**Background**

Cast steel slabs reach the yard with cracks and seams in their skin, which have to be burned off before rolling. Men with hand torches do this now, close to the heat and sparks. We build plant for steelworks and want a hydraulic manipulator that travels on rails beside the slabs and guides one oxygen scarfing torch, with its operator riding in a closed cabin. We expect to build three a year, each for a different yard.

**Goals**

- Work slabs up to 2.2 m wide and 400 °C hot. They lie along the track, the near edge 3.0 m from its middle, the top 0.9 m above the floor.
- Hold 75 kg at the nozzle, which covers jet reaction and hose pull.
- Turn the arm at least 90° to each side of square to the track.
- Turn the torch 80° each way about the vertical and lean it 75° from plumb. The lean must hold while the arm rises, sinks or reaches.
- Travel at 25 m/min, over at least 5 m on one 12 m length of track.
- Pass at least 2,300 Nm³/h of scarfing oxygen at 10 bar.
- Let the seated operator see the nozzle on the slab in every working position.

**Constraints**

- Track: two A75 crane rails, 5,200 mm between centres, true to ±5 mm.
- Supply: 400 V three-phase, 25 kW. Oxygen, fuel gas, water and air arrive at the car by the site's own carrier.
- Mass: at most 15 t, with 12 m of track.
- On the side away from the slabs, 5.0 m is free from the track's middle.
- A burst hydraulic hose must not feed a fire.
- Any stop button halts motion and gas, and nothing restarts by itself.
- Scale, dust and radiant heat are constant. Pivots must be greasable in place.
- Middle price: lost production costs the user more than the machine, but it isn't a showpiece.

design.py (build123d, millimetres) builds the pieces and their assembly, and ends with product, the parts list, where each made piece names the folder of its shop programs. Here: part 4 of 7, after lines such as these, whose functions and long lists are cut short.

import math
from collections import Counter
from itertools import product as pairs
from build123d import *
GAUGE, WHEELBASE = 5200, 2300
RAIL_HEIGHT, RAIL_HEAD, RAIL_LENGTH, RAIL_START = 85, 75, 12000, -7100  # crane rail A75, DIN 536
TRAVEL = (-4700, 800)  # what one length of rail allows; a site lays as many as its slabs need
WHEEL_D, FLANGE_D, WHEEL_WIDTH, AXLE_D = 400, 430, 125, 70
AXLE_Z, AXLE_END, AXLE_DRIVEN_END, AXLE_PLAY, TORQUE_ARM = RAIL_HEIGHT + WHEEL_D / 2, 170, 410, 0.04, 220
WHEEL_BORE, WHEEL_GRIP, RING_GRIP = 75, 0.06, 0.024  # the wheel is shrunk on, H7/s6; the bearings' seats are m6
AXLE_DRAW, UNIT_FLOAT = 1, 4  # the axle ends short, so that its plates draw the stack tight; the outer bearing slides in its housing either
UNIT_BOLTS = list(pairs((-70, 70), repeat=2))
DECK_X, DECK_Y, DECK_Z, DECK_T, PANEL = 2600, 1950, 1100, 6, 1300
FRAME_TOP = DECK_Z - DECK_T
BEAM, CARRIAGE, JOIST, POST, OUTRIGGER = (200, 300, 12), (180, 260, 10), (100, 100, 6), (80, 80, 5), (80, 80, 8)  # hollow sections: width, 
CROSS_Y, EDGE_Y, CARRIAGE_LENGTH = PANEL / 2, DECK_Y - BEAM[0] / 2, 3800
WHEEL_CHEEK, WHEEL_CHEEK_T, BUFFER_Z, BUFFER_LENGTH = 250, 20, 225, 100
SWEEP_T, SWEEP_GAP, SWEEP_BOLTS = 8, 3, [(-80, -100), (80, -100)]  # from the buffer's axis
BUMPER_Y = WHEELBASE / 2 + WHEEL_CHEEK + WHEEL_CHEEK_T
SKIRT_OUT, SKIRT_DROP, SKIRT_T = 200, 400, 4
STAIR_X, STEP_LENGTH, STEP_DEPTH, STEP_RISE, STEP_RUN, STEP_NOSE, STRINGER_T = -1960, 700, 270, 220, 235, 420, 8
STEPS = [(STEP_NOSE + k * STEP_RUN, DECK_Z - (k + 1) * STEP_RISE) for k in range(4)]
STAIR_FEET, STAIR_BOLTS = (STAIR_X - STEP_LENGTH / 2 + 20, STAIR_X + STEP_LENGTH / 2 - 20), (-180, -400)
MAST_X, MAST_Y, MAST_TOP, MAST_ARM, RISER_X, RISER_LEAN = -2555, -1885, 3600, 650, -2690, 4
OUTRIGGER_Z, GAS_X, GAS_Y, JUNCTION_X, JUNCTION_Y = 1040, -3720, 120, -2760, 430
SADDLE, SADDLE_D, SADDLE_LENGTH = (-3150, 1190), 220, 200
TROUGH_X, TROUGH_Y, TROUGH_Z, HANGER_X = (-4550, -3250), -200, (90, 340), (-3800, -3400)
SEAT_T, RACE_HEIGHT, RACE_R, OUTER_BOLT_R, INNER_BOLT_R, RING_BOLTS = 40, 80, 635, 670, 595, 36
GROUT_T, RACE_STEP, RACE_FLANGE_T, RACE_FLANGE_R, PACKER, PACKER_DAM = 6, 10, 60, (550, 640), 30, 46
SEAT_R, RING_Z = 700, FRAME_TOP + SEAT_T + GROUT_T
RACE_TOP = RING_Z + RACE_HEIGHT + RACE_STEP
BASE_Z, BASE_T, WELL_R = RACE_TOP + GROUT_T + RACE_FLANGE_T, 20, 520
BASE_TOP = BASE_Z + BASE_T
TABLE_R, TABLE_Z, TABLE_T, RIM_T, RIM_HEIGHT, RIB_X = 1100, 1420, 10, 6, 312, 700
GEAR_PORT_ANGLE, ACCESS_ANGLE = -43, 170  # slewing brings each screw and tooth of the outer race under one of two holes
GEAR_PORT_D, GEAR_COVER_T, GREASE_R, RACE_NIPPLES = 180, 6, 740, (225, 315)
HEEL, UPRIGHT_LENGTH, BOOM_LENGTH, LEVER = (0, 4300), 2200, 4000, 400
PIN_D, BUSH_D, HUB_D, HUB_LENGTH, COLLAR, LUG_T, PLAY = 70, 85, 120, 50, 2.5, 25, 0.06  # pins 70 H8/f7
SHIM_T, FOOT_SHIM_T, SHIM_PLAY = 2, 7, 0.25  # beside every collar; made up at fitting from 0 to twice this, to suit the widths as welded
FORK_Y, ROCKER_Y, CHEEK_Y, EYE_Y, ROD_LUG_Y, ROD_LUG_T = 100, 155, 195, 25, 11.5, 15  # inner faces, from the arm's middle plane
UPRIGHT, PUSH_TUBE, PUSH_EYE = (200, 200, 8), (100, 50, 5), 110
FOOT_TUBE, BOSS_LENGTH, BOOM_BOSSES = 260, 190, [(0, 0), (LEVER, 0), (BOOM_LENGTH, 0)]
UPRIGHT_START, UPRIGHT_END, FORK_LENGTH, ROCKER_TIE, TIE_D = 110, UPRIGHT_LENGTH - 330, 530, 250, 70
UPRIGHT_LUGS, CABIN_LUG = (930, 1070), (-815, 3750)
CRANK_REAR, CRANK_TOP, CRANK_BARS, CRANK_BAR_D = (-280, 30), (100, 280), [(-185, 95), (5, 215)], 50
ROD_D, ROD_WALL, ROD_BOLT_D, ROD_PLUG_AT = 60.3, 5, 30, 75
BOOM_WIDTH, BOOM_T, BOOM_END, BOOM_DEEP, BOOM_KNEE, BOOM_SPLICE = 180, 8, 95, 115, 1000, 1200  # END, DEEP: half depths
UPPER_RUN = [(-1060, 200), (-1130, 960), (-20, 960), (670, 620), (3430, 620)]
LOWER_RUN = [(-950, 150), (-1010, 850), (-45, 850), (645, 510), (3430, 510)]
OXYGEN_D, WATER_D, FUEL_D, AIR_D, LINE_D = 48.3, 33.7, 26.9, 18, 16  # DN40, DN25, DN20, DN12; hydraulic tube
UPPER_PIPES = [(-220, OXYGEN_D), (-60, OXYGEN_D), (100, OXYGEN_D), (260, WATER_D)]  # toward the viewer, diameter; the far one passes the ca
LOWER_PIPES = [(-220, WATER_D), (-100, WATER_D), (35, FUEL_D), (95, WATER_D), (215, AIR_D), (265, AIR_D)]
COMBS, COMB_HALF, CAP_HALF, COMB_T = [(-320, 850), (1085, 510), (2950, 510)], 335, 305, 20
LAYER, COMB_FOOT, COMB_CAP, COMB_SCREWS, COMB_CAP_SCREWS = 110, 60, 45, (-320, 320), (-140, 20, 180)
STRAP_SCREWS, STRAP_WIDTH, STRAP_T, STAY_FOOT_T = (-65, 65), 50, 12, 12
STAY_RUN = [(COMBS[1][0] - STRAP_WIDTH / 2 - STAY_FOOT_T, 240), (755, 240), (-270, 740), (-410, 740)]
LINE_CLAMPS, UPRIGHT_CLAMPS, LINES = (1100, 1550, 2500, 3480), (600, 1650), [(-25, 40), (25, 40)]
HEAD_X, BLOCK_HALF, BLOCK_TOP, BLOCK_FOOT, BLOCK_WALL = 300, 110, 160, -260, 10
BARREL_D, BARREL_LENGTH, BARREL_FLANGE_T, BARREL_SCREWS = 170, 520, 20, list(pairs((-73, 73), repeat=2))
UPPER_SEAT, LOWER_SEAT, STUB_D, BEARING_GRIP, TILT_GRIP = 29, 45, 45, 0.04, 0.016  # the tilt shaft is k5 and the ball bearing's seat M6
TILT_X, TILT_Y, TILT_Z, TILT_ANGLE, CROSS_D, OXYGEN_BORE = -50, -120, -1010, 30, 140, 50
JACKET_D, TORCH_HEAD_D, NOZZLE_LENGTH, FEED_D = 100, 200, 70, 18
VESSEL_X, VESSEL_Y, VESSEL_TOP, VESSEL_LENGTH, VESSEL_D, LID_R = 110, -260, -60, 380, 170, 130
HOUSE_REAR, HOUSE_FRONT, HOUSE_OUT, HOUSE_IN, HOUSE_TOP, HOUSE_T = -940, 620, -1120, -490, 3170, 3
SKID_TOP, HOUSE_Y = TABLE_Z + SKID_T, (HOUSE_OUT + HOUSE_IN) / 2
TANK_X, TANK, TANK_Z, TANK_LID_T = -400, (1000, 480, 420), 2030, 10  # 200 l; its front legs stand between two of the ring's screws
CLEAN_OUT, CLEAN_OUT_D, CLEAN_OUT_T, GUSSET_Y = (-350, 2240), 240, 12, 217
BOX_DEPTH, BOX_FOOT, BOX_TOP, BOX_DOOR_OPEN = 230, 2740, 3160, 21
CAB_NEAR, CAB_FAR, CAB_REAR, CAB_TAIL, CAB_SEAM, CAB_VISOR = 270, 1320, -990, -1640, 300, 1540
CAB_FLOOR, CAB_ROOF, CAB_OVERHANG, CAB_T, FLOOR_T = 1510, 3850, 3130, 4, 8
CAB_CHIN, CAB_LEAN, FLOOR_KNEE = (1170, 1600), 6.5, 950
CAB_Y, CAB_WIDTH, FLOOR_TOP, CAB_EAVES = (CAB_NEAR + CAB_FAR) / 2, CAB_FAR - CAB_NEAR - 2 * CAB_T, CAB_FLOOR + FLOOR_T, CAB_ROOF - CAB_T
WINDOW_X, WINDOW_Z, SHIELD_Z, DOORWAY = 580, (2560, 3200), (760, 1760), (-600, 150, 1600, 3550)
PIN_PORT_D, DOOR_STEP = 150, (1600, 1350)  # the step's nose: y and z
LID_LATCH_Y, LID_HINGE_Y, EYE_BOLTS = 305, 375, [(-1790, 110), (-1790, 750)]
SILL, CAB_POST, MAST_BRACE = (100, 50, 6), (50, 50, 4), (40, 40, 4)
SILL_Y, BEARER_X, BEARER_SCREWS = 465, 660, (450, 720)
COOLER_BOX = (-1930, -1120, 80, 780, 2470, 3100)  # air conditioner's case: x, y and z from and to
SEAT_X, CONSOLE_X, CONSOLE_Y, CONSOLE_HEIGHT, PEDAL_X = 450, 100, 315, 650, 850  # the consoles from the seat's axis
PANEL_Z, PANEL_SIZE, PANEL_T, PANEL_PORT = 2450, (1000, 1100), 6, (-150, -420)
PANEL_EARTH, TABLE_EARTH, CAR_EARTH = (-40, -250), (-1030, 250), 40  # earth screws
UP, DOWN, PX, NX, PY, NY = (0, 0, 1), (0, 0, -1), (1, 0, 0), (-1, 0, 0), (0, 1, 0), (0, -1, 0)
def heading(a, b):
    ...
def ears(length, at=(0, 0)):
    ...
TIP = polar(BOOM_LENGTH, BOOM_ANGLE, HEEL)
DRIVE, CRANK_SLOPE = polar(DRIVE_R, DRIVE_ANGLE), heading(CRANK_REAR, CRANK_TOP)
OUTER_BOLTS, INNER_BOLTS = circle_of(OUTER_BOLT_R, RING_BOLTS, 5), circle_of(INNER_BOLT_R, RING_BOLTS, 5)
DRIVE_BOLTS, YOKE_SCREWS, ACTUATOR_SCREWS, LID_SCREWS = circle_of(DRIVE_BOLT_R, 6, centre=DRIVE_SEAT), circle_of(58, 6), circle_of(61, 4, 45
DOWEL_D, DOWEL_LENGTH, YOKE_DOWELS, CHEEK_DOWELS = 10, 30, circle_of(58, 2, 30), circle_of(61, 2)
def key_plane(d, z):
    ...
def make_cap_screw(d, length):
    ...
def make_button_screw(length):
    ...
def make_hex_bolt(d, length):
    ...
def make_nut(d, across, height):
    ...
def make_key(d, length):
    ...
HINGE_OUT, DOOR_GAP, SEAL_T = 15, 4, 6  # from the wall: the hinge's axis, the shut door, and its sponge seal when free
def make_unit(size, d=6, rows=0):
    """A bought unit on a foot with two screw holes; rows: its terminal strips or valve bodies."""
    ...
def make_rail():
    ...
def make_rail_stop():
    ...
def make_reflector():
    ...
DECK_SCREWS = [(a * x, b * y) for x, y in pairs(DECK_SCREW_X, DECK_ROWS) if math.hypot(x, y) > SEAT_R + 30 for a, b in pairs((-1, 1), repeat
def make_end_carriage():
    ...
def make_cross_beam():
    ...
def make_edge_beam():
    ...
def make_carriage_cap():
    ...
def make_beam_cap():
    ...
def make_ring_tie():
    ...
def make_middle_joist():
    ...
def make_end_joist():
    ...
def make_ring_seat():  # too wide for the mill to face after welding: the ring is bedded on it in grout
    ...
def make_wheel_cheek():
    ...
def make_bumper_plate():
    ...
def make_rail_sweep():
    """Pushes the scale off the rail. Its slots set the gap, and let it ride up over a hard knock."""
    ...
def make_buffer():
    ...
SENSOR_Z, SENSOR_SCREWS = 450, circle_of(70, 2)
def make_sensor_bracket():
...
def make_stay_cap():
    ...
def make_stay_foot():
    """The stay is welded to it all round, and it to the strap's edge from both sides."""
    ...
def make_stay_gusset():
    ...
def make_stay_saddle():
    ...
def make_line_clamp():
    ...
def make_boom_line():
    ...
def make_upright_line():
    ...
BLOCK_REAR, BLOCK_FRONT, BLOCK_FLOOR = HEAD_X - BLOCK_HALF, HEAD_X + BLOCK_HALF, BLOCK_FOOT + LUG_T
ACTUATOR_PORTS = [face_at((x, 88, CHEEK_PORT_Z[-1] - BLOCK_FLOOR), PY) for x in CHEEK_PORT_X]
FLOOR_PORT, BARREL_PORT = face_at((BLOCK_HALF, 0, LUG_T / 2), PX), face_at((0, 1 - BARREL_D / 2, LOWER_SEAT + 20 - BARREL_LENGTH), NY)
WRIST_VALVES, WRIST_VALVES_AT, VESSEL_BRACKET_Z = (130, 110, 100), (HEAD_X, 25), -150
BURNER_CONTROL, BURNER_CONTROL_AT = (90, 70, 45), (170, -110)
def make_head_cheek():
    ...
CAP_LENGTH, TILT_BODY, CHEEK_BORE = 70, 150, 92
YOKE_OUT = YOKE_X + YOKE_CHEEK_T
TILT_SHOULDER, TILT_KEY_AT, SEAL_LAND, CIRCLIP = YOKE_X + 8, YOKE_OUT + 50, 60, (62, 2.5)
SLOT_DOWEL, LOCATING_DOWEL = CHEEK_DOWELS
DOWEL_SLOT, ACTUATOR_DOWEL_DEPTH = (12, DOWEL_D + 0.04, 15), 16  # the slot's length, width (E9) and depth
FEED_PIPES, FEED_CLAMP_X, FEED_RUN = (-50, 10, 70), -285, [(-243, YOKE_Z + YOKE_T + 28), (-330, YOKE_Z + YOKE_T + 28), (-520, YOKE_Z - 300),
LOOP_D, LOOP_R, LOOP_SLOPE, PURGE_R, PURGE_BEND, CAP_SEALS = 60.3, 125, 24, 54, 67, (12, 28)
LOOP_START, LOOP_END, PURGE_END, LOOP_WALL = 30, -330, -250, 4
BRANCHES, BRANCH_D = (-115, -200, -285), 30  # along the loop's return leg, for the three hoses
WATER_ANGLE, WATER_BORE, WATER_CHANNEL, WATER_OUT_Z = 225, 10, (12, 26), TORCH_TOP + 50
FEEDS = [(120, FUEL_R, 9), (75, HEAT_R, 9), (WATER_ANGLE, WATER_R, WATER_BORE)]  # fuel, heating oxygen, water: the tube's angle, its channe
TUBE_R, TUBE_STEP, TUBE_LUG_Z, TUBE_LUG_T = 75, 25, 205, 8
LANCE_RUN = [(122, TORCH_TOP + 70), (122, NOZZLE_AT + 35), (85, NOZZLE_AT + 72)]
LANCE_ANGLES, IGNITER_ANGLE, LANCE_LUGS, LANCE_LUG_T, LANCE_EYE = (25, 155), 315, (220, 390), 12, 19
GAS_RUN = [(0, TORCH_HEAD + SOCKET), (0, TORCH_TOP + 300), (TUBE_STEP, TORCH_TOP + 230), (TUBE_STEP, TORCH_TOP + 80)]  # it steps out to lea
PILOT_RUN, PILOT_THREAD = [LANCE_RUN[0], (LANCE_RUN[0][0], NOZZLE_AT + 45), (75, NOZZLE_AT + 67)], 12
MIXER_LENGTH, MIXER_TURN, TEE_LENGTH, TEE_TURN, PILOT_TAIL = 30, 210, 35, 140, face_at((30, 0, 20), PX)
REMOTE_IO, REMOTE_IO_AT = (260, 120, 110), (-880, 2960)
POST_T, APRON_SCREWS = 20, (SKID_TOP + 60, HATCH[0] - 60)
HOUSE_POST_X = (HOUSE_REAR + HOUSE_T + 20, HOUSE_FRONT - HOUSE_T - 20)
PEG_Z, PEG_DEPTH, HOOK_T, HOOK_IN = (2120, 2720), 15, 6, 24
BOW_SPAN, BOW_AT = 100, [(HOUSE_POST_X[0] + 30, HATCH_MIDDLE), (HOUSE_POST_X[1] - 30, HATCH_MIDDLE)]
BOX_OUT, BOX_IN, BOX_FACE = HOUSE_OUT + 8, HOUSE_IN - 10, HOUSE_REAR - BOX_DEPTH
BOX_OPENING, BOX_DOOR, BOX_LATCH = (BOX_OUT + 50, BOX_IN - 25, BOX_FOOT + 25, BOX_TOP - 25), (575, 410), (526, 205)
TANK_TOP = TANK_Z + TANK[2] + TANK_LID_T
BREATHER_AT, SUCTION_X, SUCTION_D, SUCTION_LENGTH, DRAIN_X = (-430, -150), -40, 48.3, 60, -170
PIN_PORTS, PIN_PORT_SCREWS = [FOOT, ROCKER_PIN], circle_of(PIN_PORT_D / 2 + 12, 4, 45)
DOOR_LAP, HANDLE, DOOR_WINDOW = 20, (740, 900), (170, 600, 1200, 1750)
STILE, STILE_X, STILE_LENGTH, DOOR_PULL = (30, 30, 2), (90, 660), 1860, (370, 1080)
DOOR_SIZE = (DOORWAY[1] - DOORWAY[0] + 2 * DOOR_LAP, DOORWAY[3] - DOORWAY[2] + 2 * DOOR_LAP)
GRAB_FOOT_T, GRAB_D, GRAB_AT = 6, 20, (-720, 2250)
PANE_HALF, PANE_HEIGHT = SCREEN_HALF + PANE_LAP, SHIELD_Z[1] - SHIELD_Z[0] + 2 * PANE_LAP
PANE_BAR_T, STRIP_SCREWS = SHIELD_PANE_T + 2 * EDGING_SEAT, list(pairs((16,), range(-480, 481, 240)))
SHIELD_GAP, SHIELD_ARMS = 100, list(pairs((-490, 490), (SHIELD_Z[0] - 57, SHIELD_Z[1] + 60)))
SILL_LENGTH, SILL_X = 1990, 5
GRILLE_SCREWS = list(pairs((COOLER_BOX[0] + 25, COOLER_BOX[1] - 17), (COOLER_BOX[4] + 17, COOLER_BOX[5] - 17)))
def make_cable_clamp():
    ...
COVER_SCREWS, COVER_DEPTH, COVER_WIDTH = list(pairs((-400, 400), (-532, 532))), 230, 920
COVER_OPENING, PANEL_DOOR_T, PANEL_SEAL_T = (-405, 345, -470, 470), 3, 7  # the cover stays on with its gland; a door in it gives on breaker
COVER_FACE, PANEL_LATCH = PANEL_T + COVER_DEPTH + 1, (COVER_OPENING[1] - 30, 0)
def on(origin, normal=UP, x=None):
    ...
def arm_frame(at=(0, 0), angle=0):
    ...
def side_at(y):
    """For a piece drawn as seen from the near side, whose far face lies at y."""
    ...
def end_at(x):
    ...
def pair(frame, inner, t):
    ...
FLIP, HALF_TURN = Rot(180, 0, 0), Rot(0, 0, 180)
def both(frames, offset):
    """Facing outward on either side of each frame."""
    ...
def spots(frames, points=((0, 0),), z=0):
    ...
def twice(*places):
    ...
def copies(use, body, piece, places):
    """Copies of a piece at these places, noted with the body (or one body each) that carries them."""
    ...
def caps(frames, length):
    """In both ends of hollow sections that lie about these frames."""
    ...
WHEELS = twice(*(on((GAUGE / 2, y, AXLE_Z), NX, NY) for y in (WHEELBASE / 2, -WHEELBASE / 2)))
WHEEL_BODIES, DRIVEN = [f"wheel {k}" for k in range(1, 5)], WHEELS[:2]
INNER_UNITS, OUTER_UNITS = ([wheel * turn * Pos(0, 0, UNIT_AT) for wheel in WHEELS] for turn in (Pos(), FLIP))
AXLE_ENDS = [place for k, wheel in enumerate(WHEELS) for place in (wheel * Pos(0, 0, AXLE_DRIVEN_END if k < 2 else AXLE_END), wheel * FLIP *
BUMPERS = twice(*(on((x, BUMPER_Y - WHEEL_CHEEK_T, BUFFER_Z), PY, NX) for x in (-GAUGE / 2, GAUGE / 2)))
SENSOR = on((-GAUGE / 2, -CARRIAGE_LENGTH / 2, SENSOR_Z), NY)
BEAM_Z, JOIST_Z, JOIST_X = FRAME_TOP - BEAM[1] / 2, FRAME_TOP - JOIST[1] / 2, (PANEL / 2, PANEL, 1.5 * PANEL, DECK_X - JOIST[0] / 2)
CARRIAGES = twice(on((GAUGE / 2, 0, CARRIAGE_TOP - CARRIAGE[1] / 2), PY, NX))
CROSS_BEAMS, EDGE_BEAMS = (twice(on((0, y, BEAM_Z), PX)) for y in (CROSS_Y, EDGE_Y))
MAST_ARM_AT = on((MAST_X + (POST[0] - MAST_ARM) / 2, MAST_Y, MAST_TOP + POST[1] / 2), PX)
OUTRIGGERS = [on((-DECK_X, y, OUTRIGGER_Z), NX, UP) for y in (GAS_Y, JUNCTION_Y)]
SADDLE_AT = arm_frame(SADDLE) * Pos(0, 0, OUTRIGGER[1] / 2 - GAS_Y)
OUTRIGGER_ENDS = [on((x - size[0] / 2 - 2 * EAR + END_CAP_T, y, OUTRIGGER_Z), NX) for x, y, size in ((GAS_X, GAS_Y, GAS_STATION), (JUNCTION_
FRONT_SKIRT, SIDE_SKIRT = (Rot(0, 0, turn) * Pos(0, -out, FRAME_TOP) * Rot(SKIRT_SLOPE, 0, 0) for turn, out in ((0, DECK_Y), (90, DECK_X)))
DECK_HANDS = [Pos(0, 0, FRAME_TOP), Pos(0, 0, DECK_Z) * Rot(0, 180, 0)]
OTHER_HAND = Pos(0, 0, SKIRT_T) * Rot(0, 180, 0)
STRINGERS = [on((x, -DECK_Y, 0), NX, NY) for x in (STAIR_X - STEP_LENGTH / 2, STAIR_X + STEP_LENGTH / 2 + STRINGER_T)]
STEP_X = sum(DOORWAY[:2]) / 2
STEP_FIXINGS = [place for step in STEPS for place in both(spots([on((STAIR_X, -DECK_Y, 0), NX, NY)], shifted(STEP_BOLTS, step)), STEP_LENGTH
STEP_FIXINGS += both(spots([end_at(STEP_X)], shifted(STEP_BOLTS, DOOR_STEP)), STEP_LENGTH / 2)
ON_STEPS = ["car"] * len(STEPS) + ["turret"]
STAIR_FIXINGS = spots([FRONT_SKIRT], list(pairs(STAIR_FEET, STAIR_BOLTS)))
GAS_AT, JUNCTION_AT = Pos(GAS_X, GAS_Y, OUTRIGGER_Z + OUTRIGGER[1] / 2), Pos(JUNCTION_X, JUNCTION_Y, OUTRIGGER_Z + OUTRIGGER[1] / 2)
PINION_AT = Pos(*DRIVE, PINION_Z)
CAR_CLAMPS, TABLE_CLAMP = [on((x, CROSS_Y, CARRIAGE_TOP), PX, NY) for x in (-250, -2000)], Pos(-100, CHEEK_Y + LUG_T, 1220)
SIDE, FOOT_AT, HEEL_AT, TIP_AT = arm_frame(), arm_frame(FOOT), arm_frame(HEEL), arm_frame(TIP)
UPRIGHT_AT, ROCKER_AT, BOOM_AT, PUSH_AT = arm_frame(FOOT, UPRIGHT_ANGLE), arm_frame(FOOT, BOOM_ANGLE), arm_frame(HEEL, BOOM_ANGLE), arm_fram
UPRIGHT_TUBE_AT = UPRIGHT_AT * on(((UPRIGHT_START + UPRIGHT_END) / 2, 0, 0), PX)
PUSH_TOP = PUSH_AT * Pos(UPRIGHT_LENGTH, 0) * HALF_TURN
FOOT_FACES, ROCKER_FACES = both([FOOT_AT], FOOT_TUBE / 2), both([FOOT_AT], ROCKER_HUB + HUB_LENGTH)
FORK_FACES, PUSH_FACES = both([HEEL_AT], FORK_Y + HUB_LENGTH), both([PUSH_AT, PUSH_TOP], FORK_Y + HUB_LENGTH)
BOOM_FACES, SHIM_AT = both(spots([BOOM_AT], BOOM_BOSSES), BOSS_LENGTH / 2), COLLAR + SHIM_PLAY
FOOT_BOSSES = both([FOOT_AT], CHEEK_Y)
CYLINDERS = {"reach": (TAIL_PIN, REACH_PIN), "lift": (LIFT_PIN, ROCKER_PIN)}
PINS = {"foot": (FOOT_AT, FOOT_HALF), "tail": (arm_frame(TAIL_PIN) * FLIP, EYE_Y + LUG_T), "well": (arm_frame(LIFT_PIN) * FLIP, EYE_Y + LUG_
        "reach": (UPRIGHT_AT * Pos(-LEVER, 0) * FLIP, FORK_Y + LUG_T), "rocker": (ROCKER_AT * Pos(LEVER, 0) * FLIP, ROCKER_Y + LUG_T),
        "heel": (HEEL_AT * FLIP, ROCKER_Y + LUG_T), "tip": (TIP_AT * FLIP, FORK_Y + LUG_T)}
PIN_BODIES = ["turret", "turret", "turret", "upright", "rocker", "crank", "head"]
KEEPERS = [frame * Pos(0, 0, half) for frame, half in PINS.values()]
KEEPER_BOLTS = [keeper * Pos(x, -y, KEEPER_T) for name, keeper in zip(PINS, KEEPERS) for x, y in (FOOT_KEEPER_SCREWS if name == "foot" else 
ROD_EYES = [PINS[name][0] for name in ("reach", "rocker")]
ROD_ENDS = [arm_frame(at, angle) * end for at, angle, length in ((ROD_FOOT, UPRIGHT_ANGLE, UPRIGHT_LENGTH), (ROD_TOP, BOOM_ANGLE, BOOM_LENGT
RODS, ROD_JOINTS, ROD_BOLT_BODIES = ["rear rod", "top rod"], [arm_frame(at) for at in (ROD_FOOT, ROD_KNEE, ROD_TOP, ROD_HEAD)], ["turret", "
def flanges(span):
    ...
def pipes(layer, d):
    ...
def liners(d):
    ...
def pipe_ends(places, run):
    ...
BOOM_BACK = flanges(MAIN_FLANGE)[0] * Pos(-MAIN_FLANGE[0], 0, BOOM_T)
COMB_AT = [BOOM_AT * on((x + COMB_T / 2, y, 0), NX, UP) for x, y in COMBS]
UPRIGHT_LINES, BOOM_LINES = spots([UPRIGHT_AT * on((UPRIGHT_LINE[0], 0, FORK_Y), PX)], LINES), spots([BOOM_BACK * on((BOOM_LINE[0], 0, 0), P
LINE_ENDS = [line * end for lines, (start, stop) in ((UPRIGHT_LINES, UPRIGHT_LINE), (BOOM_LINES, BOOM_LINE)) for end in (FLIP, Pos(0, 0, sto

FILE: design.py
OXYGEN_ENDS, AIR_ENDS = pipe_ends(pipes(UPPER_PIPES, OXYGEN_D), UPPER_RUN), pipe_ends(pipes(LOWER_PIPES, AIR_D), LOWER_RUN)
WATER_ENDS = pipe_ends(pipes(UPPER_PIPES, WATER_D), UPPER_RUN) + pipe_ends(pipes(LOWER_PIPES, WATER_D), LOWER_RUN)
FUEL_ENDS = pipe_ends(pipes(LOWER_PIPES, FUEL_D), LOWER_RUN)

HEAD_AT = Pos(TIP[0] + HEAD_X, 0, TIP[1])
BARREL_AT, ACTUATOR_AT = HEAD_AT * Pos(0, 0, BLOCK_FOOT), HEAD_AT * Pos(0, 0, BLOCK_FLOOR)
EXTENSIONS = [ACTUATOR_AT * port.location for port in ACTUATOR_PORTS]
SWIVEL_SEATS = [BARREL_AT * Pos(0, 0, -UPPER_SEAT), BARREL_AT * Pos(0, 0, LOWER_SEAT - BARREL_LENGTH) * FLIP]
VESSEL_AT, VALVES_AT = Pos(TIP[0] + VESSEL_X, VESSEL_Y, TIP[1] + VESSEL_TOP), TIP_AT * Pos(*WRIST_VALVES_AT, -FORK_Y - LUG_T) * FLIP
BURNER_AT = TIP_AT * Pos(*BURNER_CONTROL_AT, -FORK_Y - LUG_T) * FLIP
TILT_AT = HEAD_AT * on((TILT_X, TILT_Y, TILT_Z), PX)
SHAFT_AT = TILT_AT * Rot(0, 0, -TILT_ANGLE)
TILT_SEATS = both([TILT_AT], TILT_SHOULDER)
CAP_AT, TILT_DRIVE_AT = both([TILT_AT], YOKE_OUT)
ACTUATOR_DOWELS = [TILT_DRIVE_AT * Pos(*SLOT_DOWEL, ACTUATOR_DOWEL_DEPTH - DOWEL_LENGTH), TILT_DRIVE_AT * Pos(*LOCATING_DOWEL, -15)]
LOOP_AT = HEAD_AT * Pos(TILT_X + YOKE_OUT + CAP_LENGTH, TILT_Y, TILT_Z) * Rot(LOOP_SLOPE, 0, 0)
LOOP_CAP_AT, BRANCH_AT = LOOP_AT * on((LOOP_END, 2 * LOOP_R, 0), NX), [LOOP_AT * on((x, 2 * LOOP_R, 0), PY) for x in BRANCHES]
FEED_AT = [HEAD_AT * side_at(y) for y in FEED_PIPES]
FEED_TOPS, FEED_ENDS = ([place * on((*FEED_RUN[k], 0), way) for place in FEED_AT] for k, way in ((-1, PY), (0, PX)))
PURGE_INLET = LOOP_AT * on((PURGE_END, PURGE_R + 2 * PURGE_BEND, 0), NX)
TORCH_AT = SHAFT_AT * on((0, 0, 0), NY, UP)
*LANCES, IGNITER = (TORCH_AT * Rot(0, 0, angle) for angle in (*LANCE_ANGLES, IGNITER_ANGLE))
LUGS_AT = [lance * Pos(0, 0, z) for lance in (*LANCES, IGNITER) for z in LANCE_LUGS]
FEED_TURNS = [TORCH_AT * Rot(0, 0, angle) for angle, *_ in FEEDS]
TORCH_TUBES = [turn * Pos(TUBE_R, 0) * SIDE for turn in FEED_TURNS]
FUEL_END, *TORCH_ENDS = [place * on((*GAS_RUN[-1], 0), NY) for place in TORCH_TUBES] + [lance * SIDE * on((*LANCE_RUN[0], 0), NY) for lance in LANCES]
TORCH_ENDS += [TORCH_AT * on((0, -JACKET_D / 2 - 46, WATER_OUT_Z), NY)]
TEE_AT, MIXER_AT = FUEL_END * Rot(0, 0, TEE_TURN), IGNITER * SIDE * on((*PILOT_RUN[0], 0), NY) * Rot(0, 0, MIXER_TURN)

HOUSE_POSTS = [Pos(x, HOUSE_OUT + HOUSE_T + POST_T / 2) * turn * side_at(POST_T / 2) for x, turn in zip(HOUSE_POST_X, (HALF_TURN, Pos()))]
HOOKS = spots([end_at(HOUSE_POST_X[0] + HOOK_IN), end_at(HOUSE_POST_X[1] - HOOK_IN - HOOK_T)], pairs((HOUSE_OUT + HOUSE_T,), PEG_Z))
BOWS = spots([side_at(HOUSE_OUT)], BOW_AT)
LID_AT = Pos(TANK_X, HOUSE_Y, TANK_TOP)
SUCTION_END, DRAIN_END = (on((x, HOUSE_Y, TANK_Z + inside - SUCTION_LENGTH), DOWN, NX) for x, inside in ((SUCTION_X, 10), (DRAIN_X, HOUSE_T / 2)))
HAND_HOLE_AT = side_at(HOUSE_Y - (TANK[1] + HOUSE_T) / 2) * Pos(*CLEAN_OUT)
REMOTE_AT = on((HOUSE_REAR, *REMOTE_IO_AT), NX, PY)
BOX_HINGE = on((BOX_FACE - CAB_T - HINGE_OUT, BOX_OUT + 25, (BOX_FOOT + BOX_TOP) / 2), DOWN, NY)
BOX_SWUNG = BOX_HINGE * Rot(0, 0, -BOX_DOOR_OPEN)
BOX_DOOR_AT = BOX_SWUNG * on((-6, DOOR_GAP - HINGE_OUT, -BOX_DOOR[1] / 2), PY, NX)
DOOR_HINGE = Pos(DOORWAY[1] + DOOR_LAP + 6, CAB_FAR + HINGE_OUT, (DOORWAY[2] + DOORWAY[3]) / 2)
DOOR_AT = DOOR_HINGE * on((-6, DOOR_GAP - HINGE_OUT, -DOOR_SIZE[1] / 2), PY, NX)
GRAB_HANDLES = [DOOR_AT * Pos(*DOOR_PULL) * Rot(-90, 0, 0), on((GRAB_AT[0], CAB_FAR, GRAB_AT[1]), NX, UP)]
STILES = [DOOR_AT * on((x, DOOR_SIZE[1] / 2, -STILE[1] / 2), PY) for x in STILE_X]
FRONT_AT = Pos(CAB_CHIN[0], CAB_Y, CAB_CHIN[1]) * Rot(0, CAB_LEAN, 0) * on((0, 0, 0), PX)
PANE_AT = FRONT_AT * Pos(0, sum(SHIELD_Z) / 2, SHIELD_GAP + CAB_T + PANE_BAR_T / 2)
PANE_EDGES = [PANE_AT * Rot(0, turn, 0) * Pos(PANE_HALF, 0) for turn in (0, 180)]
PANE_STRIPS = [PANE_AT * turn * Pos(PANE_HALF, 0, PANE_BAR_T / 2) for turn in (Pos(), HALF_TURN)]
FLOOR_AT, PANEL_AT = Pos(0, CAB_Y, FLOOR_TOP), on((CAB_REAR + CAB_T + CAB_POST[0], CAB_Y, PANEL_Z), PX)
POCKETS = [Pos(0, CAB_NEAR + CAB_T, FLOOR_TOP), Pos(1610, CAB_FAR - CAB_T, FLOOR_TOP) * HALF_TURN]
SEAT_AT, PORT_COVERS = FLOOR_AT * Pos(SEAT_X, 0), [side_at(CAB_NEAR + CAB_T) * Pos(*port) * FLIP for port in PIN_PORTS]
CONSOLES = spots([SEAT_AT], pairs((CONSOLE_X,), (-CONSOLE_Y, CONSOLE_Y)), CONSOLE_HEIGHT)
COVER_PORT_AT, WATER_CLAMP = PANEL_AT * on((0, 46 - PANEL_SIZE[1] / 2, PANEL_T + COVER_DEPTH / 2), NY), on((-1300, COOLER_BOX[3] - 38, 2160), UP, NX)
EYES_AT = spots([Pos()], EYE_BOLTS, COOLER_BOX[5])
COVER_AT = PANEL_AT * on((COVER_WIDTH / 2, 0, PANEL_T), NX, UP)
PANEL_HINGE, PANEL_DOOR_FACE = PANEL_AT * on((COVER_OPENING[0] - DOOR_LAP - 6, 0, COVER_FACE + HINGE_OUT), PY, NX), PANEL_AT * Pos(0, 0, COVER_FACE + DOOR_GAP + CAB_T)
DOORS, LATCH_BODIES = ([f"{name} {part}" for name in ("box", "cabin", "panel")] for part in ("door", "latch"))
LATCHES = [BOX_DOOR_AT * Pos(*BOX_LATCH, CAB_T) * Rot(0, 0, -90), DOOR_AT * Pos(*HANDLE, CAB_T), PANEL_DOOR_FACE * Pos(*PANEL_LATCH)]
HINGE_PINS, HINGE_SOCKETS = ([frame * Pos(0, 0, z) for frame, half in ((box, 130), (DOOR_HINGE, 750), (PANEL_HINGE, 400)) for z in (-half, half)] for box in (BOX_HINGE, BOX_SWUNG))
POST_X = (CAB_REAR + CAB_T + CAB_POST[0] / 2, CAB_SEAM)
GRILLES = [side_at(COOLER_BOX[2]), side_at(COOLER_BOX[3] + 2)]
GRILLE_FIXINGS = spots(GRILLES[:1], GRILLE_SCREWS, 2) + [place * FLIP for place in spots(GRILLES[1:], GRILLE_SCREWS)]
EARTHS = [on((JUNCTION_X - CAR_EARTH, JUNCTION_Y + OUTRIGGER[1] / 2, OUTRIGGER_Z), PY, NX), Pos(*TABLE_EARTH, TABLE_Z) * HALF_TURN, PANEL_AT * Pos(*PANEL_EARTH, PANEL_T) * HALF_TURN]
SILL_Z = TABLE_Z + SILL[1] / 2
SILLS = [on((SILL_X, CAB_Y + y, SILL_Z), PX) for y in (-SILL_Y, SILL_Y)]


if __name__ == "__main__":
    assembly = Compound(children=[
        *copies("Rail", "track", make_rail(), [on((x, RAIL_START, 0), PY, NX) for x in (-GAUGE / 2, GAUGE / 2)]),  # Rail
        *copies("Rail stop", "track", make_rail_stop(), [Pos(x, y, 0) * turn for x in (-GAUGE / 2, GAUGE / 2) for y, turn in ((TRAVEL[0] - BUMPER_Y - BUFFER_LENGTH, HALF_TURN), (TRAVEL[1] + BUMPER_Y + BUFFER_LENGTH, Pos()))]),  # Rail stop
        *copies("Reflector", "track", make_reflector(), [Pos(-GAUGE / 2, RAIL_START + 100, 0)]),  # Reflector
        *copies("End carriage", "car", make_end_carriage(), CARRIAGES),  # End carriage
        *copies("Carriage cap", "car", make_carriage_cap(), caps(CARRIAGES, CARRIAGE_LENGTH)),  # Carriage cap
        *copies("Cross beam", "car", make_cross_beam(), CROSS_BEAMS),  # Cross beam
        *copies("Edge beam", "car", make_edge_beam(), EDGE_BEAMS),  # Edge beam
        *copies("Beam cap", "car", make_beam_cap(), caps(CROSS_BEAMS + EDGE_BEAMS, 2 * DECK_X)),  # Beam cap
        *copies("Ring tie", "car", make_ring_tie(), twice(on((CROSS_Y, 0, BEAM_Z), PY, NX))),  # Ring tie
        *copies("Middle joist", "car", make_middle_joist(), twice(*(on((x, 0, JOIST_Z), PY, NX) for x in JOIST_X[1:]))),  # Middle joist
        *copies("End joist", "car", make_end_joist(), twice(*(on((x, (CROSS_Y + EDGE_Y) / 2, JOIST_Z), PY, NX) for x in (0, *JOIST_X, *(-x for x in JOIST_X))))),  # End joist
        *copies("Ring seat", "car", make_ring_seat(), [Pos(0, 0, FRAME_TOP)]),  # Ring seat
        *copies("Wheel cheek", "car", make_wheel_cheek(), [place for wheel in WHEELS for place in pair(wheel, CARRIAGE[0] / 2, WHEEL_CHEEK_T)]),  # Wheel cheek
        *copies("Bumper plate", "car", make_bumper_plate(), BUMPERS),  # Bumper plate
        *copies("Rail sweep", "car", make_rail_sweep(), spots(BUMPERS, z=WHEEL_CHEEK_T)),  # Rail sweep
        *copies("Sweep bolt", "car", make_hex_bolt(12, 25), spots(BUMPERS, SWEEP_BOLTS, WHEEL_CHEEK_T + SWEEP_T)),  # Bolt M12x25
        *copies("Buffer", "car", make_buffer(), spots(BUMPERS, z=WHEEL_CHEEK_T)),  # Buffer
        *copies("Sensor bracket", "car", make_sensor_bracket(), [SENSOR]),  # Sensor bracket
        *copies("Travel sensor", "car", make_travel_sensor(), spots([SENSOR], z=12)),  # Travel sensor
        *copies("Sensor screw", "car", make_cap_screw(10, 20), spots([SENSOR], SENSOR_SCREWS, 20)),  # Sensor screw
        *copies("Wheel", WHEEL_BODIES[::2], make_wheel(), WHEELS[::2]),  # Wheel
        *copies("Floating wheel", WHEEL_BODIES[1::2], make_floating_wheel(), WHEELS[1::2]),  # Floating wheel
        *copies("Driven axle", WHEEL_BODIES[:2], make_driven_axle(), DRIVEN),  # Driven axle
        *copies("Idler axle", WHEEL_BODIES[2:], make_idler_axle(), WHEELS[2:]),  # Idler axle
        *copies("Wheel key", WHEEL_BODIES, make_key(WHEEL_BORE, AXLE_KEY), [wheel * key_plane(WHEEL_BORE, 0).location for wheel in WHEELS]),  # Axle key
        *copies("Motor key", WHEEL_BODIES[:2], make_key(AXLE_D, AXLE_KEY), [wheel * key_plane(AXLE_D, MOTOR_KEY_AT).location for wheel in DRIVEN]),  # Axle key
        *copies("Wheel bearing", "car", make_wheel_bearing(), INNER_UNITS),  # Wheel bearing
        *copies("Wheel bearing ring", WHEEL_BODIES, make_wheel_bearing_ring(), INNER_UNITS),  # Wheel bearing ring
        *copies("Floating bearing", "car", make_wheel_bearing(UNIT_FLOAT), OUTER_UNITS),  # Floating bearing
        *copies("Floating bearing ring", WHEEL_BODIES, make_wheel_bearing_ring(), OUTER_UNITS),  # Floating bearing ring
        *copies("Bearing screw", "car", make_cap_screw(16, 40), spots(both(WHEELS, UNIT_AT), UNIT_BOLTS, 22)),  # Screw M16x40
        *copies("Travel gearmotor", "car", make_travel_gearmotor(), DRIVEN),  # Travel gearmotor
        *copies("Travel output", WHEEL_BODIES[:2], make_travel_output(), DRIVEN),  # Travel output
        *copies("Torque screw", "car", make_cap_screw(20, 110), spots(DRIVEN, [(0, TORQUE_ARM)], AXLE_END + 30)),  # Torque screw
        *copies("End plate", WHEEL_BODIES, make_end_plate(), AXLE_ENDS),  # End plate
        *copies("End screw", WHEEL_BODIES, make_cap_screw(16, 40), spots(AXLE_ENDS, z=10)),  # Screw M16x40
        *copies("Side deck plate", "car", make_side_deck_plate(), DECK_HANDS[:1]),  # Side deck plate
        *copies("Mast deck plate", "car", make_mast_deck_plate(), DECK_HANDS[:1]),  # Mast deck plate
        *copies("Ring deck plate", "car", make_ring_deck_plate(), DECK_HANDS),  # Ring deck plate
        *copies("Corner deck plate", "car", make_corner_deck_plate(), DECK_HANDS),  # Corner deck plate
        *copies("Rear deck plate", "car", make_rear_deck_plate(), DECK_HANDS),  # Rear deck plate
        *copies("Deck screw", "car", make_button_screw(16), spots([Pos()], DECK_SCREWS, DECK_Z)),  # Button screw M8x16
        *copies("Skirt gusset", "car", make_skirt_gusset(), twice(*(on((x + 4, -DECK_Y, FRAME_TOP), NX, NY) for x in (-PANEL, 0, PANEL, 1570, 2350)), *(on((DECK_X, y + 4, FRAME_TOP), NY) for y in (-PANEL, 0, PANEL)))),  # Skirt gusset
        *copies("Skirt gusset", "car", make_skirt_gusset(), [on((x - 4, DECK_Y, FRAME_TOP), PX) for x in (1570, 2350)]),  # Skirt gusset
        *copies("Stair gusset", "car", make_stair_gusset(), [on((x + LUG_T / 2, -DECK_Y, FRAME_TOP), NX, NY) for x in STAIR_FEET]),  # Stair gusset
        *copies("Middle skirt", "car", make_middle_skirt(), twice(FRONT_SKIRT, FRONT_SKIRT * OTHER_HAND)),  # Middle skirt
        *copies("Corner skirt", "car", make_corner_skirt(), [*twice(FRONT_SKIRT), HALF_TURN * FRONT_SKIRT * OTHER_HAND]),  # Corner skirt
        *copies("Stair skirt", "car", make_stair_skirt(), [FRONT_SKIRT]),  # Stair skirt
        *copies("Side skirt", "car", make_side_skirt(), [*twice(SIDE_SKIRT), SIDE_SKIRT * OTHER_HAND]),  # Side skirt
        *copies("Supply skirt", "car", make_supply_skirt(), [HALF_TURN * SIDE_SKIRT * OTHER_HAND]),  # Supply skirt
        *copies("Stair foot", "car", make_stair_foot(), spots([FRONT_SKIRT], pairs(STAIR_FEET, (0,)), SKIRT_T)),  # Stair foot
        *copies("Stringer", "car", make_stringer(), STRINGERS),  # Stringer
        *copies("Stair tread", ON_STEPS, make_stair_tread(), [*(Pos(STAIR_X, -DECK_Y - out, z) * HALF_TURN for out, z in STEPS), Pos(STEP_X, *DOOR_STEP)]),  # Stair tread
        *copies("Tread bolt", ON_STEPS, make_hex_bolt(12, 25), spots(STEP_FIXINGS, z=STRINGER_T)),  # Bolt M12x25
        *copies("Tread nut", ON_STEPS, make_nut(12, 18, 10.8), [place * Pos(0, 0, -3) * FLIP for place in STEP_FIXINGS]),  # Nut M12
        *copies("Stair bolt", "car", make_hex_bolt(12, 30), spots(STAIR_FIXINGS, z=SKIRT_T + STRINGER_T)),  # Bolt M12x30
        *copies("Mast", "car", make_mast(), [Pos(MAST_X, MAST_Y, (FRAME_TOP + MAST_TOP) / 2)]),  # Mast
        *copies("Mast arm", "car", make_mast_arm(), [MAST_ARM_AT]),  # Mast arm
        *copies("Post cap", "car", make_post_cap(), caps([MAST_ARM_AT], MAST_ARM)),  # Post cap
        *copies("Mast brace", "car", make_mast_brace(), [Pos(MAST_X - POST[0] / 2, MAST_Y - 15, MAST_TOP - BRACE) * Rot(0, -45, 0)]),  # Mast brace
        *copies("Mast strut", "car", make_mast_strut(), [Pos(RISER_X, MAST_Y + 24, RISER_Z) * Rot(0, -RISER_LEAN, 0)]),  # Mast strut
        *copies("Gas outrigger", "car", make_gas_outrigger(), OUTRIGGERS[:1]),  # Gas outrigger
        *copies("Box outrigger", "car", make_box_outrigger(), OUTRIGGERS[1:]),  # Box outrigger
        *copies("Outrigger cap", "car", make_outrigger_cap(), OUTRIGGER_ENDS),  # Outrigger cap
        *copies("Saddle flange", "car", make_saddle_flange(), [SADDLE_AT * Pos(0, 0, z) for z in (0, 6 + SADDLE_LENGTH)]),  # Saddle flange
        *copies("Hose saddle", "car", make_hose_saddle(), spots([SADDLE_AT], z=6)),  # Hose saddle

        *copies("Trough hanger", "car", make_trough_hanger(), spots([side_at(GAS_Y + OUTRIGGER[1] / 2 + 10)], pairs(HANGER_X, (0,)))),  # Trough hanger
        *copies("Hose trough", "car", make_hose_trough(), [end_at(TROUGH_X[0])]),  # Hose trough
        *copies("Cable clamp", ["car", "car", "turret"], make_cable_clamp(), [*CAR_CLAMPS, TABLE_CLAMP]),  # Cable clamp
        *copies("Gas station", "car", make_gas_station(), [GAS_AT]),  # Gas station
        *copies("Junction box", "car", make_unit(JUNCTION_BOX, 8), [JUNCTION_AT]),  # Junction box
        *copies("Supply screw", "car", make_cap_screw(8, 16), spots([GAS_AT], ears(GAS_STATION[0]), 6) + spots([JUNCTION_AT], ears(JUNCTION_BOX[0]), 6)),  # Screw M8x16
        *copies("Race packer", ["car", "turret"], make_race_packer(), spots([Pos()], SEAT_PACKERS, RING_Z - GROUT_T) + spots([Pos()], RACE_PACKERS, RACE_TOP)),  # Race packer
        *copies("Seat grout", "car", make_seat_grout(), [Pos(0, 0, RING_Z - GROUT_T)]),  # Seat grout
        *copies("Race grout", "turret", make_race_grout(), [Pos(0, 0, RACE_TOP)]),  # Race grout
        *copies("Outer race", "car", make_outer_race(), [Pos(0, 0, RING_Z)]),  # Outer race
        *copies("Outer race screw", "car", make_cap_screw(20, 120), spots([Pos(0, 0, RING_Z)], OUTER_BOLTS, RACE_HEIGHT)),  # Race screw
        *copies("Inner race", "turret", make_inner_race(), [Pos(0, 0, RING_Z)]),  # Inner race
        *copies("Inner race screw", "turret", make_cap_screw(20, 120), spots([Pos()], INNER_BOLTS, BASE_TOP)),  # Race screw
        *copies("Race nipple", "turret", make_grease_nipple(), [Pos(0, 0, RING_Z) * port.location for port in RACE_PORTS]),  # Grease nipple
        *copies("Slew drive", "turret", make_slew_drive(), [Pos(*DRIVE, BASE_TOP)]),  # Slew drive
        *copies("Drive screw", "turret", make_cap_screw(16, 40), spots([Pos(*DRIVE, BASE_TOP)], DRIVE_BOLTS, 20)),  # Screw M16x40
        *copies("Slew output", "pinion", make_slew_output(), [PINION_AT]),  # Slew output
        *copies("Front base", "turret", make_front_base(), [Pos(0, 0, BASE_Z)]),  # Front base
        *copies("Rear base", "turret", make_rear_base(), [Pos(0, 0, BASE_Z)]),  # Rear base
        *copies("Gear cover", "turret", make_gear_cover(), [Pos(*GEAR_PORT, BASE_TOP)]),  # Gear cover
        *copies("Gear cover screw", "turret", make_cap_screw(6, 16), spots([Pos(*GEAR_PORT, BASE_TOP)], GEAR_SCREWS, GEAR_COVER_T)),  # Screw M6x16
        *copies("Gear nozzle", "turret", make_gear_nozzle(), [Pos(*GEAR_PORT, BASE_TOP + GEAR_COVER_T) * Rot(0, 0, GEAR_PORT_ANGLE), Pos(*REAR_NOZZLE, BASE_TOP) * Rot(0, 0, ACCESS_ANGLE)]),  # Gear nozzle
        *copies("Race flange", "turret", make_race_flange(), [Pos(0, 0, BASE_Z - RACE_FLANGE_T)]),  # Race flange
        *copies("Table rim", "turret", make_table_rim(), [Pos(0, 0, TABLE_Z - RIM_HEIGHT) * Rot(0, 0, angle) for angle in (30, 150, 270)]),  # Table rim
        *copies("Index lug", "turret", make_index_lug(), [on((10, -TABLE_R, TABLE_Z - RIM_HEIGHT + 22), NX, NY)]),  # Index lug
        *copies("Table rib", "turret", make_table_rib(), twice(end_at(RIB_X - 6), end_at(-RIB_X - 6))),  # Table rib
        *copies("Near table top", "turret", make_near_table_top(), [Pos(0, 0, TABLE_Z - TABLE_T)]),  # Near table top
        *copies("Far table top", "turret", make_far_table_top(), [Pos(0, 0, TABLE_Z - TABLE_T)]),  # Far table top
        *copies("Foot cheek", "turret", make_foot_cheek(), pair(SIDE, CHEEK_Y, LUG_T)),  # Foot cheek
        *copies("Foot boss", "turret", make_foot_boss(), FOOT_BOSSES),  # Foot boss
        *copies("Foot bearing", "turret", make_foot_bearing(), FOOT_BOSSES),  # Foot bearing
        *copies("Foot bolt", "turret", make_hex_bolt(16, 55), spots(FOOT_BOSSES, FOOT_BOLTS, FOOT_BOSS_LENGTH)),  # Foot bolt
        *copies("Tail lug", "turret", make_tail_lug(), pair(SIDE, EYE_Y, LUG_T)),  # Tail lug
        *copies("Tail tie", "turret", make_tail_tie(), spots([SIDE], TAIL_TIES, -EYE_Y - LUG_T)),  # Tail tie
        *copies("Well wall", "turret", make_well_wall(), [end_at(WELL_WALLS[0] - LUG_T), end_at(WELL_WALLS[1])]),  # Well wall
        *copies("Well lug", "turret", make_well_lug(), pair(SIDE, EYE_Y, LUG_T)),  # Well lug
        *copies("Rod shelf", "turret", make_rod_shelf(), [Pos(0, 0, ROD_SHELF[2] - 20)]),  # Rod shelf
        *copies("Rod lug", "turret", make_rod_lug(), pair(ROD_JOINTS[0], ROD_LUG_Y, ROD_LUG_T)),  # Rod lug
        *copies("Foot pin", "turret", make_foot_pin(), [PINS["foot"][0]]),  # Foot pin
        *copies("Anchor pin", "turret", make_anchor_pin(), [PINS["tail"][0], PINS["well"][0]]),  # Anchor pin
        *copies("Reach pin", "upright", make_reach_pin(), [PINS["reach"][0]]),  # Reach pin
        *copies("Tip pin", "head", make_tip_pin(), [PINS["tip"][0]]),  # Tip pin
        *copies("Rocker pin", "rocker", make_rocker_pin(), [PINS["rocker"][0]]),  # Rocker pin
        *copies("Heel pin", "crank", make_heel_pin(), [PINS["heel"][0]]),  # Heel pin
        *copies("Foot keeper", "turret", make_foot_keeper(), KEEPERS[:1]),  # Foot keeper
        *copies("Keeper", PIN_BODIES[1:], make_keeper(), KEEPERS[1:]),  # Keeper
        *copies("Keeper bolt", PIN_BODIES, make_hex_bolt(10, 25), KEEPER_BOLTS),  # Bolt M10x25
        *copies("Grease nipple", ["turret", "rocker", "head"], make_grease_nipple(), [place for frame, half in map(PINS.get, ("foot", "rocker", "tip")) for place in (frame * Pos(0, 0, half + PIN_END), frame * FLIP * Pos(0, 0, half))]),  # Grease nipple
        *copies("Grease nipple", "crank", make_grease_nipple(), spots(KEEPERS[5:6], z=PIN_END)),  # Grease nipple
        *copies("Grease nipple", "head", make_grease_nipple(), [BARREL_AT * port.location for port in (FLOOR_PORT, BARREL_PORT)]),  # Grease nipple
        *copies("Upright tube", "upright", make_upright_tube(), [UPRIGHT_TUBE_AT]),  # Upright tube
        *copies("Upright cap", "upright", make_upright_cap(), caps([UPRIGHT_TUBE_AT], UPRIGHT_END - UPRIGHT_START)),  # Upright cap
        *copies("Upright lever", "upright", make_upright_lever(), pair(UPRIGHT_AT, FORK_Y, LUG_T)),  # Upright lever
        *copies("Upright fork", "upright", make_upright_fork(), pair(UPRIGHT_AT * Pos(UPRIGHT_LENGTH, 0), FORK_Y, LUG_T)),  # Upright fork
        *copies("Foot tube", "upright", make_foot_tube(), [FOOT_AT * Pos(0, 0, -FOOT_TUBE / 2)]),  # Foot tube
        *copies("Hub", ["upright", "rocker"], make_hub(), both([HEEL_AT], FORK_Y) + both([FOOT_AT], ROCKER_HUB)),  # Hub
        *copies("Bush", "upright", make_bush(), FOOT_FACES + FORK_FACES),  # Bush
        *copies("Bush", "rocker", make_bush(), ROCKER_FACES),  # Bush
        *copies("Bush", "push rod", make_bush(), PUSH_FACES),  # Bush
        *copies("Bush", "boom", make_bush(), BOOM_FACES),  # Bush
        *copies("Foot shim", "turret", make_shim(FOOT_SHIM_T), spots(ROCKER_FACES, z=SHIM_AT)),  # Foot shim
        *copies("Heel shim", "crank", make_shim(SHIM_T), spots(FORK_FACES + BOOM_FACES[:2], z=SHIM_AT)),  # Pin shim
        *copies("Pin shim", ["turret", "rocker", "push rod", "push rod", "head"], make_shim(SHIM_T), spots(FOOT_FACES + PUSH_FACES + BOOM_FACES[2:], z=SHIM_AT)),  # Pin shim
        *copies("Eye spacer", ["upright", "rocker"], make_eye_spacer(), both(ROD_EYES, EYE_Y)),  # Eye spacer
        *copies("Eye shim", ["upright", "rocker"], make_shim(SHIM_T), both(ROD_EYES, FORK_Y - SHIM_T - SHIM_PLAY)),  # Pin shim
        *copies("Line clamp", "upright", make_line_clamp(), [UPRIGHT_AT * on((x, 0, FORK_Y), PX) for x in UPRIGHT_CLAMPS]),  # Line clamp
        *copies("Upright line", "upright", make_upright_line(), UPRIGHT_LINES),  # Upright line
        *copies("Lashing lug", ["upright", "upright", "turret"], make_lashing_lug(), [*spots([UPRIGHT_AT], pairs(UPRIGHT_LUGS, (UPRIGHT[0] / 2,)), 65), on((CABIN_LUG[0], CAB_NEAR, CABIN_LUG[1]), PX, UP)]),  # Lashing lug
        *copies("Rocker plate", "rocker", make_rocker_plate(), pair(ROCKER_AT, ROCKER_Y, LUG_T)),  # Rocker plate
        *copies("Rocker tie", "rocker", make_rocker_tie(), [ROCKER_AT * Pos(ROCKER_TIE, 0, -ROCKER_Y - LUG_T)]),  # Rocker tie
        *copies("Push tube", "push rod", make_push_tube(), [PUSH_AT * on((UPRIGHT_LENGTH / 2, 0, side * (FORK_Y + HUB_LENGTH / 2)), PX) for side in (1, -1)]),  # Push tube
        *copies("Push eye", "push rod", make_push_eye(), pair(PUSH_AT, FORK_Y, HUB_LENGTH) + pair(PUSH_TOP, FORK_Y, HUB_LENGTH)),  # Push eye
        *copies("Push tie", "push rod", make_push_tie(), [PUSH_AT * on((x, -5, 0), PY) for x in (500, 1100)]),  # Push tie
        *copies("Push pin", "push rod", make_push_pin(), [PUSH_TOP]),  # Push pin
        *copies("End plate", "push rod", make_end_plate(), both([PUSH_TOP], ROCKER_Y)),  # End plate
        *copies("Grease bolt", "push rod", make_grease_bolt(), both([PUSH_TOP], ROCKER_Y + 10)),  # Grease bolt
        *copies("Cylinder barrel", ["reach barrel", "lift barrel"], make_cylinder_barrel(), [arm_frame(a, heading(a, b)) for a, b in CYLINDERS.values()]),  # Cylinder barrel
        *copies("Cylinder rod", ["reach piston", "lift piston"], make_cylinder_rod(), [arm_frame(b, heading(a, b)) for a, b in CYLINDERS.values()]),  # Cylinder rod
        *copies("Crank cheek", "crank", make_crank_cheek(), pair(HEEL_AT, ROCKER_Y, LUG_T)),  # Crank cheek
        *copies("Crank lug", "crank", make_crank_lug(), pair(arm_frame(HEEL, CRANK_SLOPE), ROD_LUG_Y, ROD_LUG_T)),  # Crank lug
        *copies("Crank bar", "crank", make_crank_bar(), spots([HEEL_AT], CRANK_BARS, -ROCKER_Y - LUG_T)),  # Crank bar
        *copies("Heel cap", "crank", make_heel_cap(), spots([HEEL_AT], z=ROCKER_Y + LUG_T)),  # Heel cap
        *copies("Grease bolt", "crank", make_grease_bolt(), spots([HEEL_AT], z=ROCKER_Y + LUG_T + 18)),  # Grease bolt
        *copies("Rear rod", "rear rod", make_rear_rod(), spots(ROD_ENDS[:1], z=ROD_PLUG_AT + 15)),  # Rear rod
        *copies("Top rod", "top rod", make_top_rod(), spots(ROD_ENDS[2:3], z=ROD_PLUG_AT + 15)),  # Top rod
        *copies("Rod plug", RODS, make_rod_plug(), spots(ROD_ENDS, z=ROD_PLUG_AT)),  # Rod plug
        *copies("Rod end", RODS, make_rod_end(), ROD_ENDS),  # Rod end
        *copies("Rod lock nut", RODS, make_nut(30, 46, 15), spots(ROD_ENDS, z=ROD_PLUG_AT - 15)),  # Rod lock nut
        *copies("Rod bolt", ROD_BOLT_BODIES, make_rod_bolt(), spots(ROD_JOINTS, z=ROD_GRIP / 2)),  # Rod bolt
        *copies("Rod washer", ROD_BOLT_BODIES, make_rod_washer(), [joint * FLIP * Pos(0, 0, ROD_GRIP / 2) for joint in ROD_JOINTS]),  # Rod washer
        *copies("Rod nut", ROD_BOLT_BODIES, make_nut(20, 30, 24), [joint * FLIP * Pos(0, 0, ROD_GRIP / 2 + 4) for joint in ROD_JOINTS]),  # Rod nut
        *copies("Heel web", "boom", make_heel_web(), pair(BOOM_AT, BOOM_INSIDE / 2, BOOM_T)),  # Heel web
        *copies("Main web", "boom", make_main_web(), pair(BOOM_AT, BOOM_INSIDE / 2, BOOM_T)),  # Main web
        *copies("Heel flange", "boom", make_heel_flange(), flanges(HEEL_FLANGE)),  # Heel flange
        *copies("Main flange", "boom", make_main_flange(), flanges(MAIN_FLANGE)),  # Main flange
        *copies("Boom diaphragm", "boom", make_boom_diaphragm(), [BOOM_AT * on((x, 0, 0), PX, UP) for x in DIAPHRAGMS]),  # Boom diaphragm
        *copies("Boom boss", "boom", make_boom_boss(), spots([BOOM_AT], BOOM_BOSSES, -BOSS_LENGTH / 2)),  # Boom boss
        *copies("Nut plate", "boom", make_nut_plate(), [place for x, _ in COMBS[1:] for place in pair(BOOM_AT * Pos(x, 0), BOOM_INSIDE / 2 - 10, 10)]),  # Nut plate
        *copies("Line clamp", "boom", make_line_clamp(), [BOOM_BACK * on((x, 0, 0), PX) for x in LINE_CLAMPS]),  # Line clamp
        *copies("Boom line", "boom", make_boom_line(), BOOM_LINES),  # Boom line
        *copies("Line union", ["upright", "boom"], make_union(LINE_D, SHORT_UNION), LINE_ENDS),  # Line union
        *copies("Comb strap", "boom", make_comb_strap(), [place for x, _ in COMBS[1:] for place in pair(BOOM_AT * Pos(x, 0), BOOM_WIDTH / 2, STRAP_T)]),  # Comb strap
        *copies("Strap bolt", "boom", make_hex_bolt(12, 30), both(spots([BOOM_AT], [(x, y) for x, _ in COMBS[1:] for y in STRAP_SCREWS]), BOOM_WIDTH / 2 + STRAP_T)),  # Bolt M12x30
        *copies("Comb stay", "boom", make_comb_stay(), [BOOM_AT * Pos(0, 0, z) for z in (STAY_Y, -STAY_Y)]),  # Comb stay
        *copies("Stay cap", "boom", make_stay_cap(), [BOOM_AT * on((*STAY_RUN[-1], z), PX) for z in (STAY_Y, -STAY_Y)]),  # Stay cap
        *copies("Stay foot", "boom", make_stay_foot(), [BOOM_AT * on((*STAY_RUN[0], z), PX, UP) for z in (STAY_Y, -STAY_Y)]),  # Stay foot
        *copies("Stay gusset", "boom", make_stay_gusset(), pair(BOOM_AT * Pos(*STAY_RUN[0]) * Pos(0, -STAY_D / 2), STAY_Y - STAY_GUSSET[2] / 2, STAY_GUSSET[2])),  # Stay gusset
        *copies("Stay saddle", "boom", make_stay_saddle(), [COMB_AT[0] * Pos(0, -COMBS[0][1])]),  # Stay saddle
        *copies("Comb foot", "boom", make_comb_foot(), COMB_AT),  # Comb foot
        *copies("Comb middle", "boom", make_comb_middle(), COMB_AT),  # Comb middle
        *copies("Comb cap", "boom", make_comb_cap(), COMB_AT),  # Comb cap
        *copies("Comb screw", "boom", make_cap_screw(10, 130), [place * on((x, LAYER, COMB_T / 2), PY) for place in COMB_AT for x in COMB_SCREWS]),  # Comb screw
        *copies("Comb cap screw", "boom", make_cap_screw(10, 65), [place * on((x, LAYER + COMB_CAP, COMB_T / 2), PY) for place in COMB_AT for x in COMB_CAP_SCREWS]),  # Comb cap screw
        *copies("Oxygen pipe", "boom", make_oxygen_pipe(), pipes(UPPER_PIPES, OXYGEN_D)),  # Oxygen pipe
        *copies("Heating pipe", "boom", make_heating_pipe(), pipes(UPPER_PIPES, WATER_D)),  # Heating pipe
        *copies("Water pipe", "boom", make_water_pipe(), pipes(LOWER_PIPES, WATER_D)),  # Water pipe
        *copies("Fuel pipe", "boom", make_fuel_pipe(), pipes(LOWER_PIPES, FUEL_D)),  # Fuel pipe
        *copies("Air pipe", "boom", make_air_pipe(), pipes(LOWER_PIPES, AIR_D)),  # Air pipe
        *copies("Oxygen liner", "boom", make_liner(OXYGEN_D), liners(OXYGEN_D)),  # Oxygen liner
        *copies("Water liner", "boom", make_liner(WATER_D), liners(WATER_D)),  # Water liner
        *copies("Fuel liner", "boom", make_liner(FUEL_D), liners(FUEL_D)),  # Fuel liner
        *copies("Air liner", "boom", make_liner(AIR_D), liners(AIR_D)),  # Air liner
        *copies("Oxygen union", "boom", make_union(OXYGEN_D), OXYGEN_ENDS),  # Oxygen union
        *copies("Water union", "boom", make_union(WATER_D), WATER_ENDS),  # Water union
        *copies("Fuel union", "boom", make_union(FUEL_D), FUEL_ENDS),  # Fuel union
        *copies("Air union", "boom", make_union(AIR_D), AIR_ENDS),  # Air union
        *copies("Oxygen ferrule", "boom", make_ferrule(OXYGEN_D), OXYGEN_ENDS),  # Oxygen ferrule
        *copies("Heating ferrule", "boom", make_ferrule(WATER_D), WATER_ENDS[:2]),  # Heating ferrule
        *copies("Head cheek", "head", make_head_cheek(), pair(TIP_AT, FORK_Y, LUG_T)),  # Head cheek
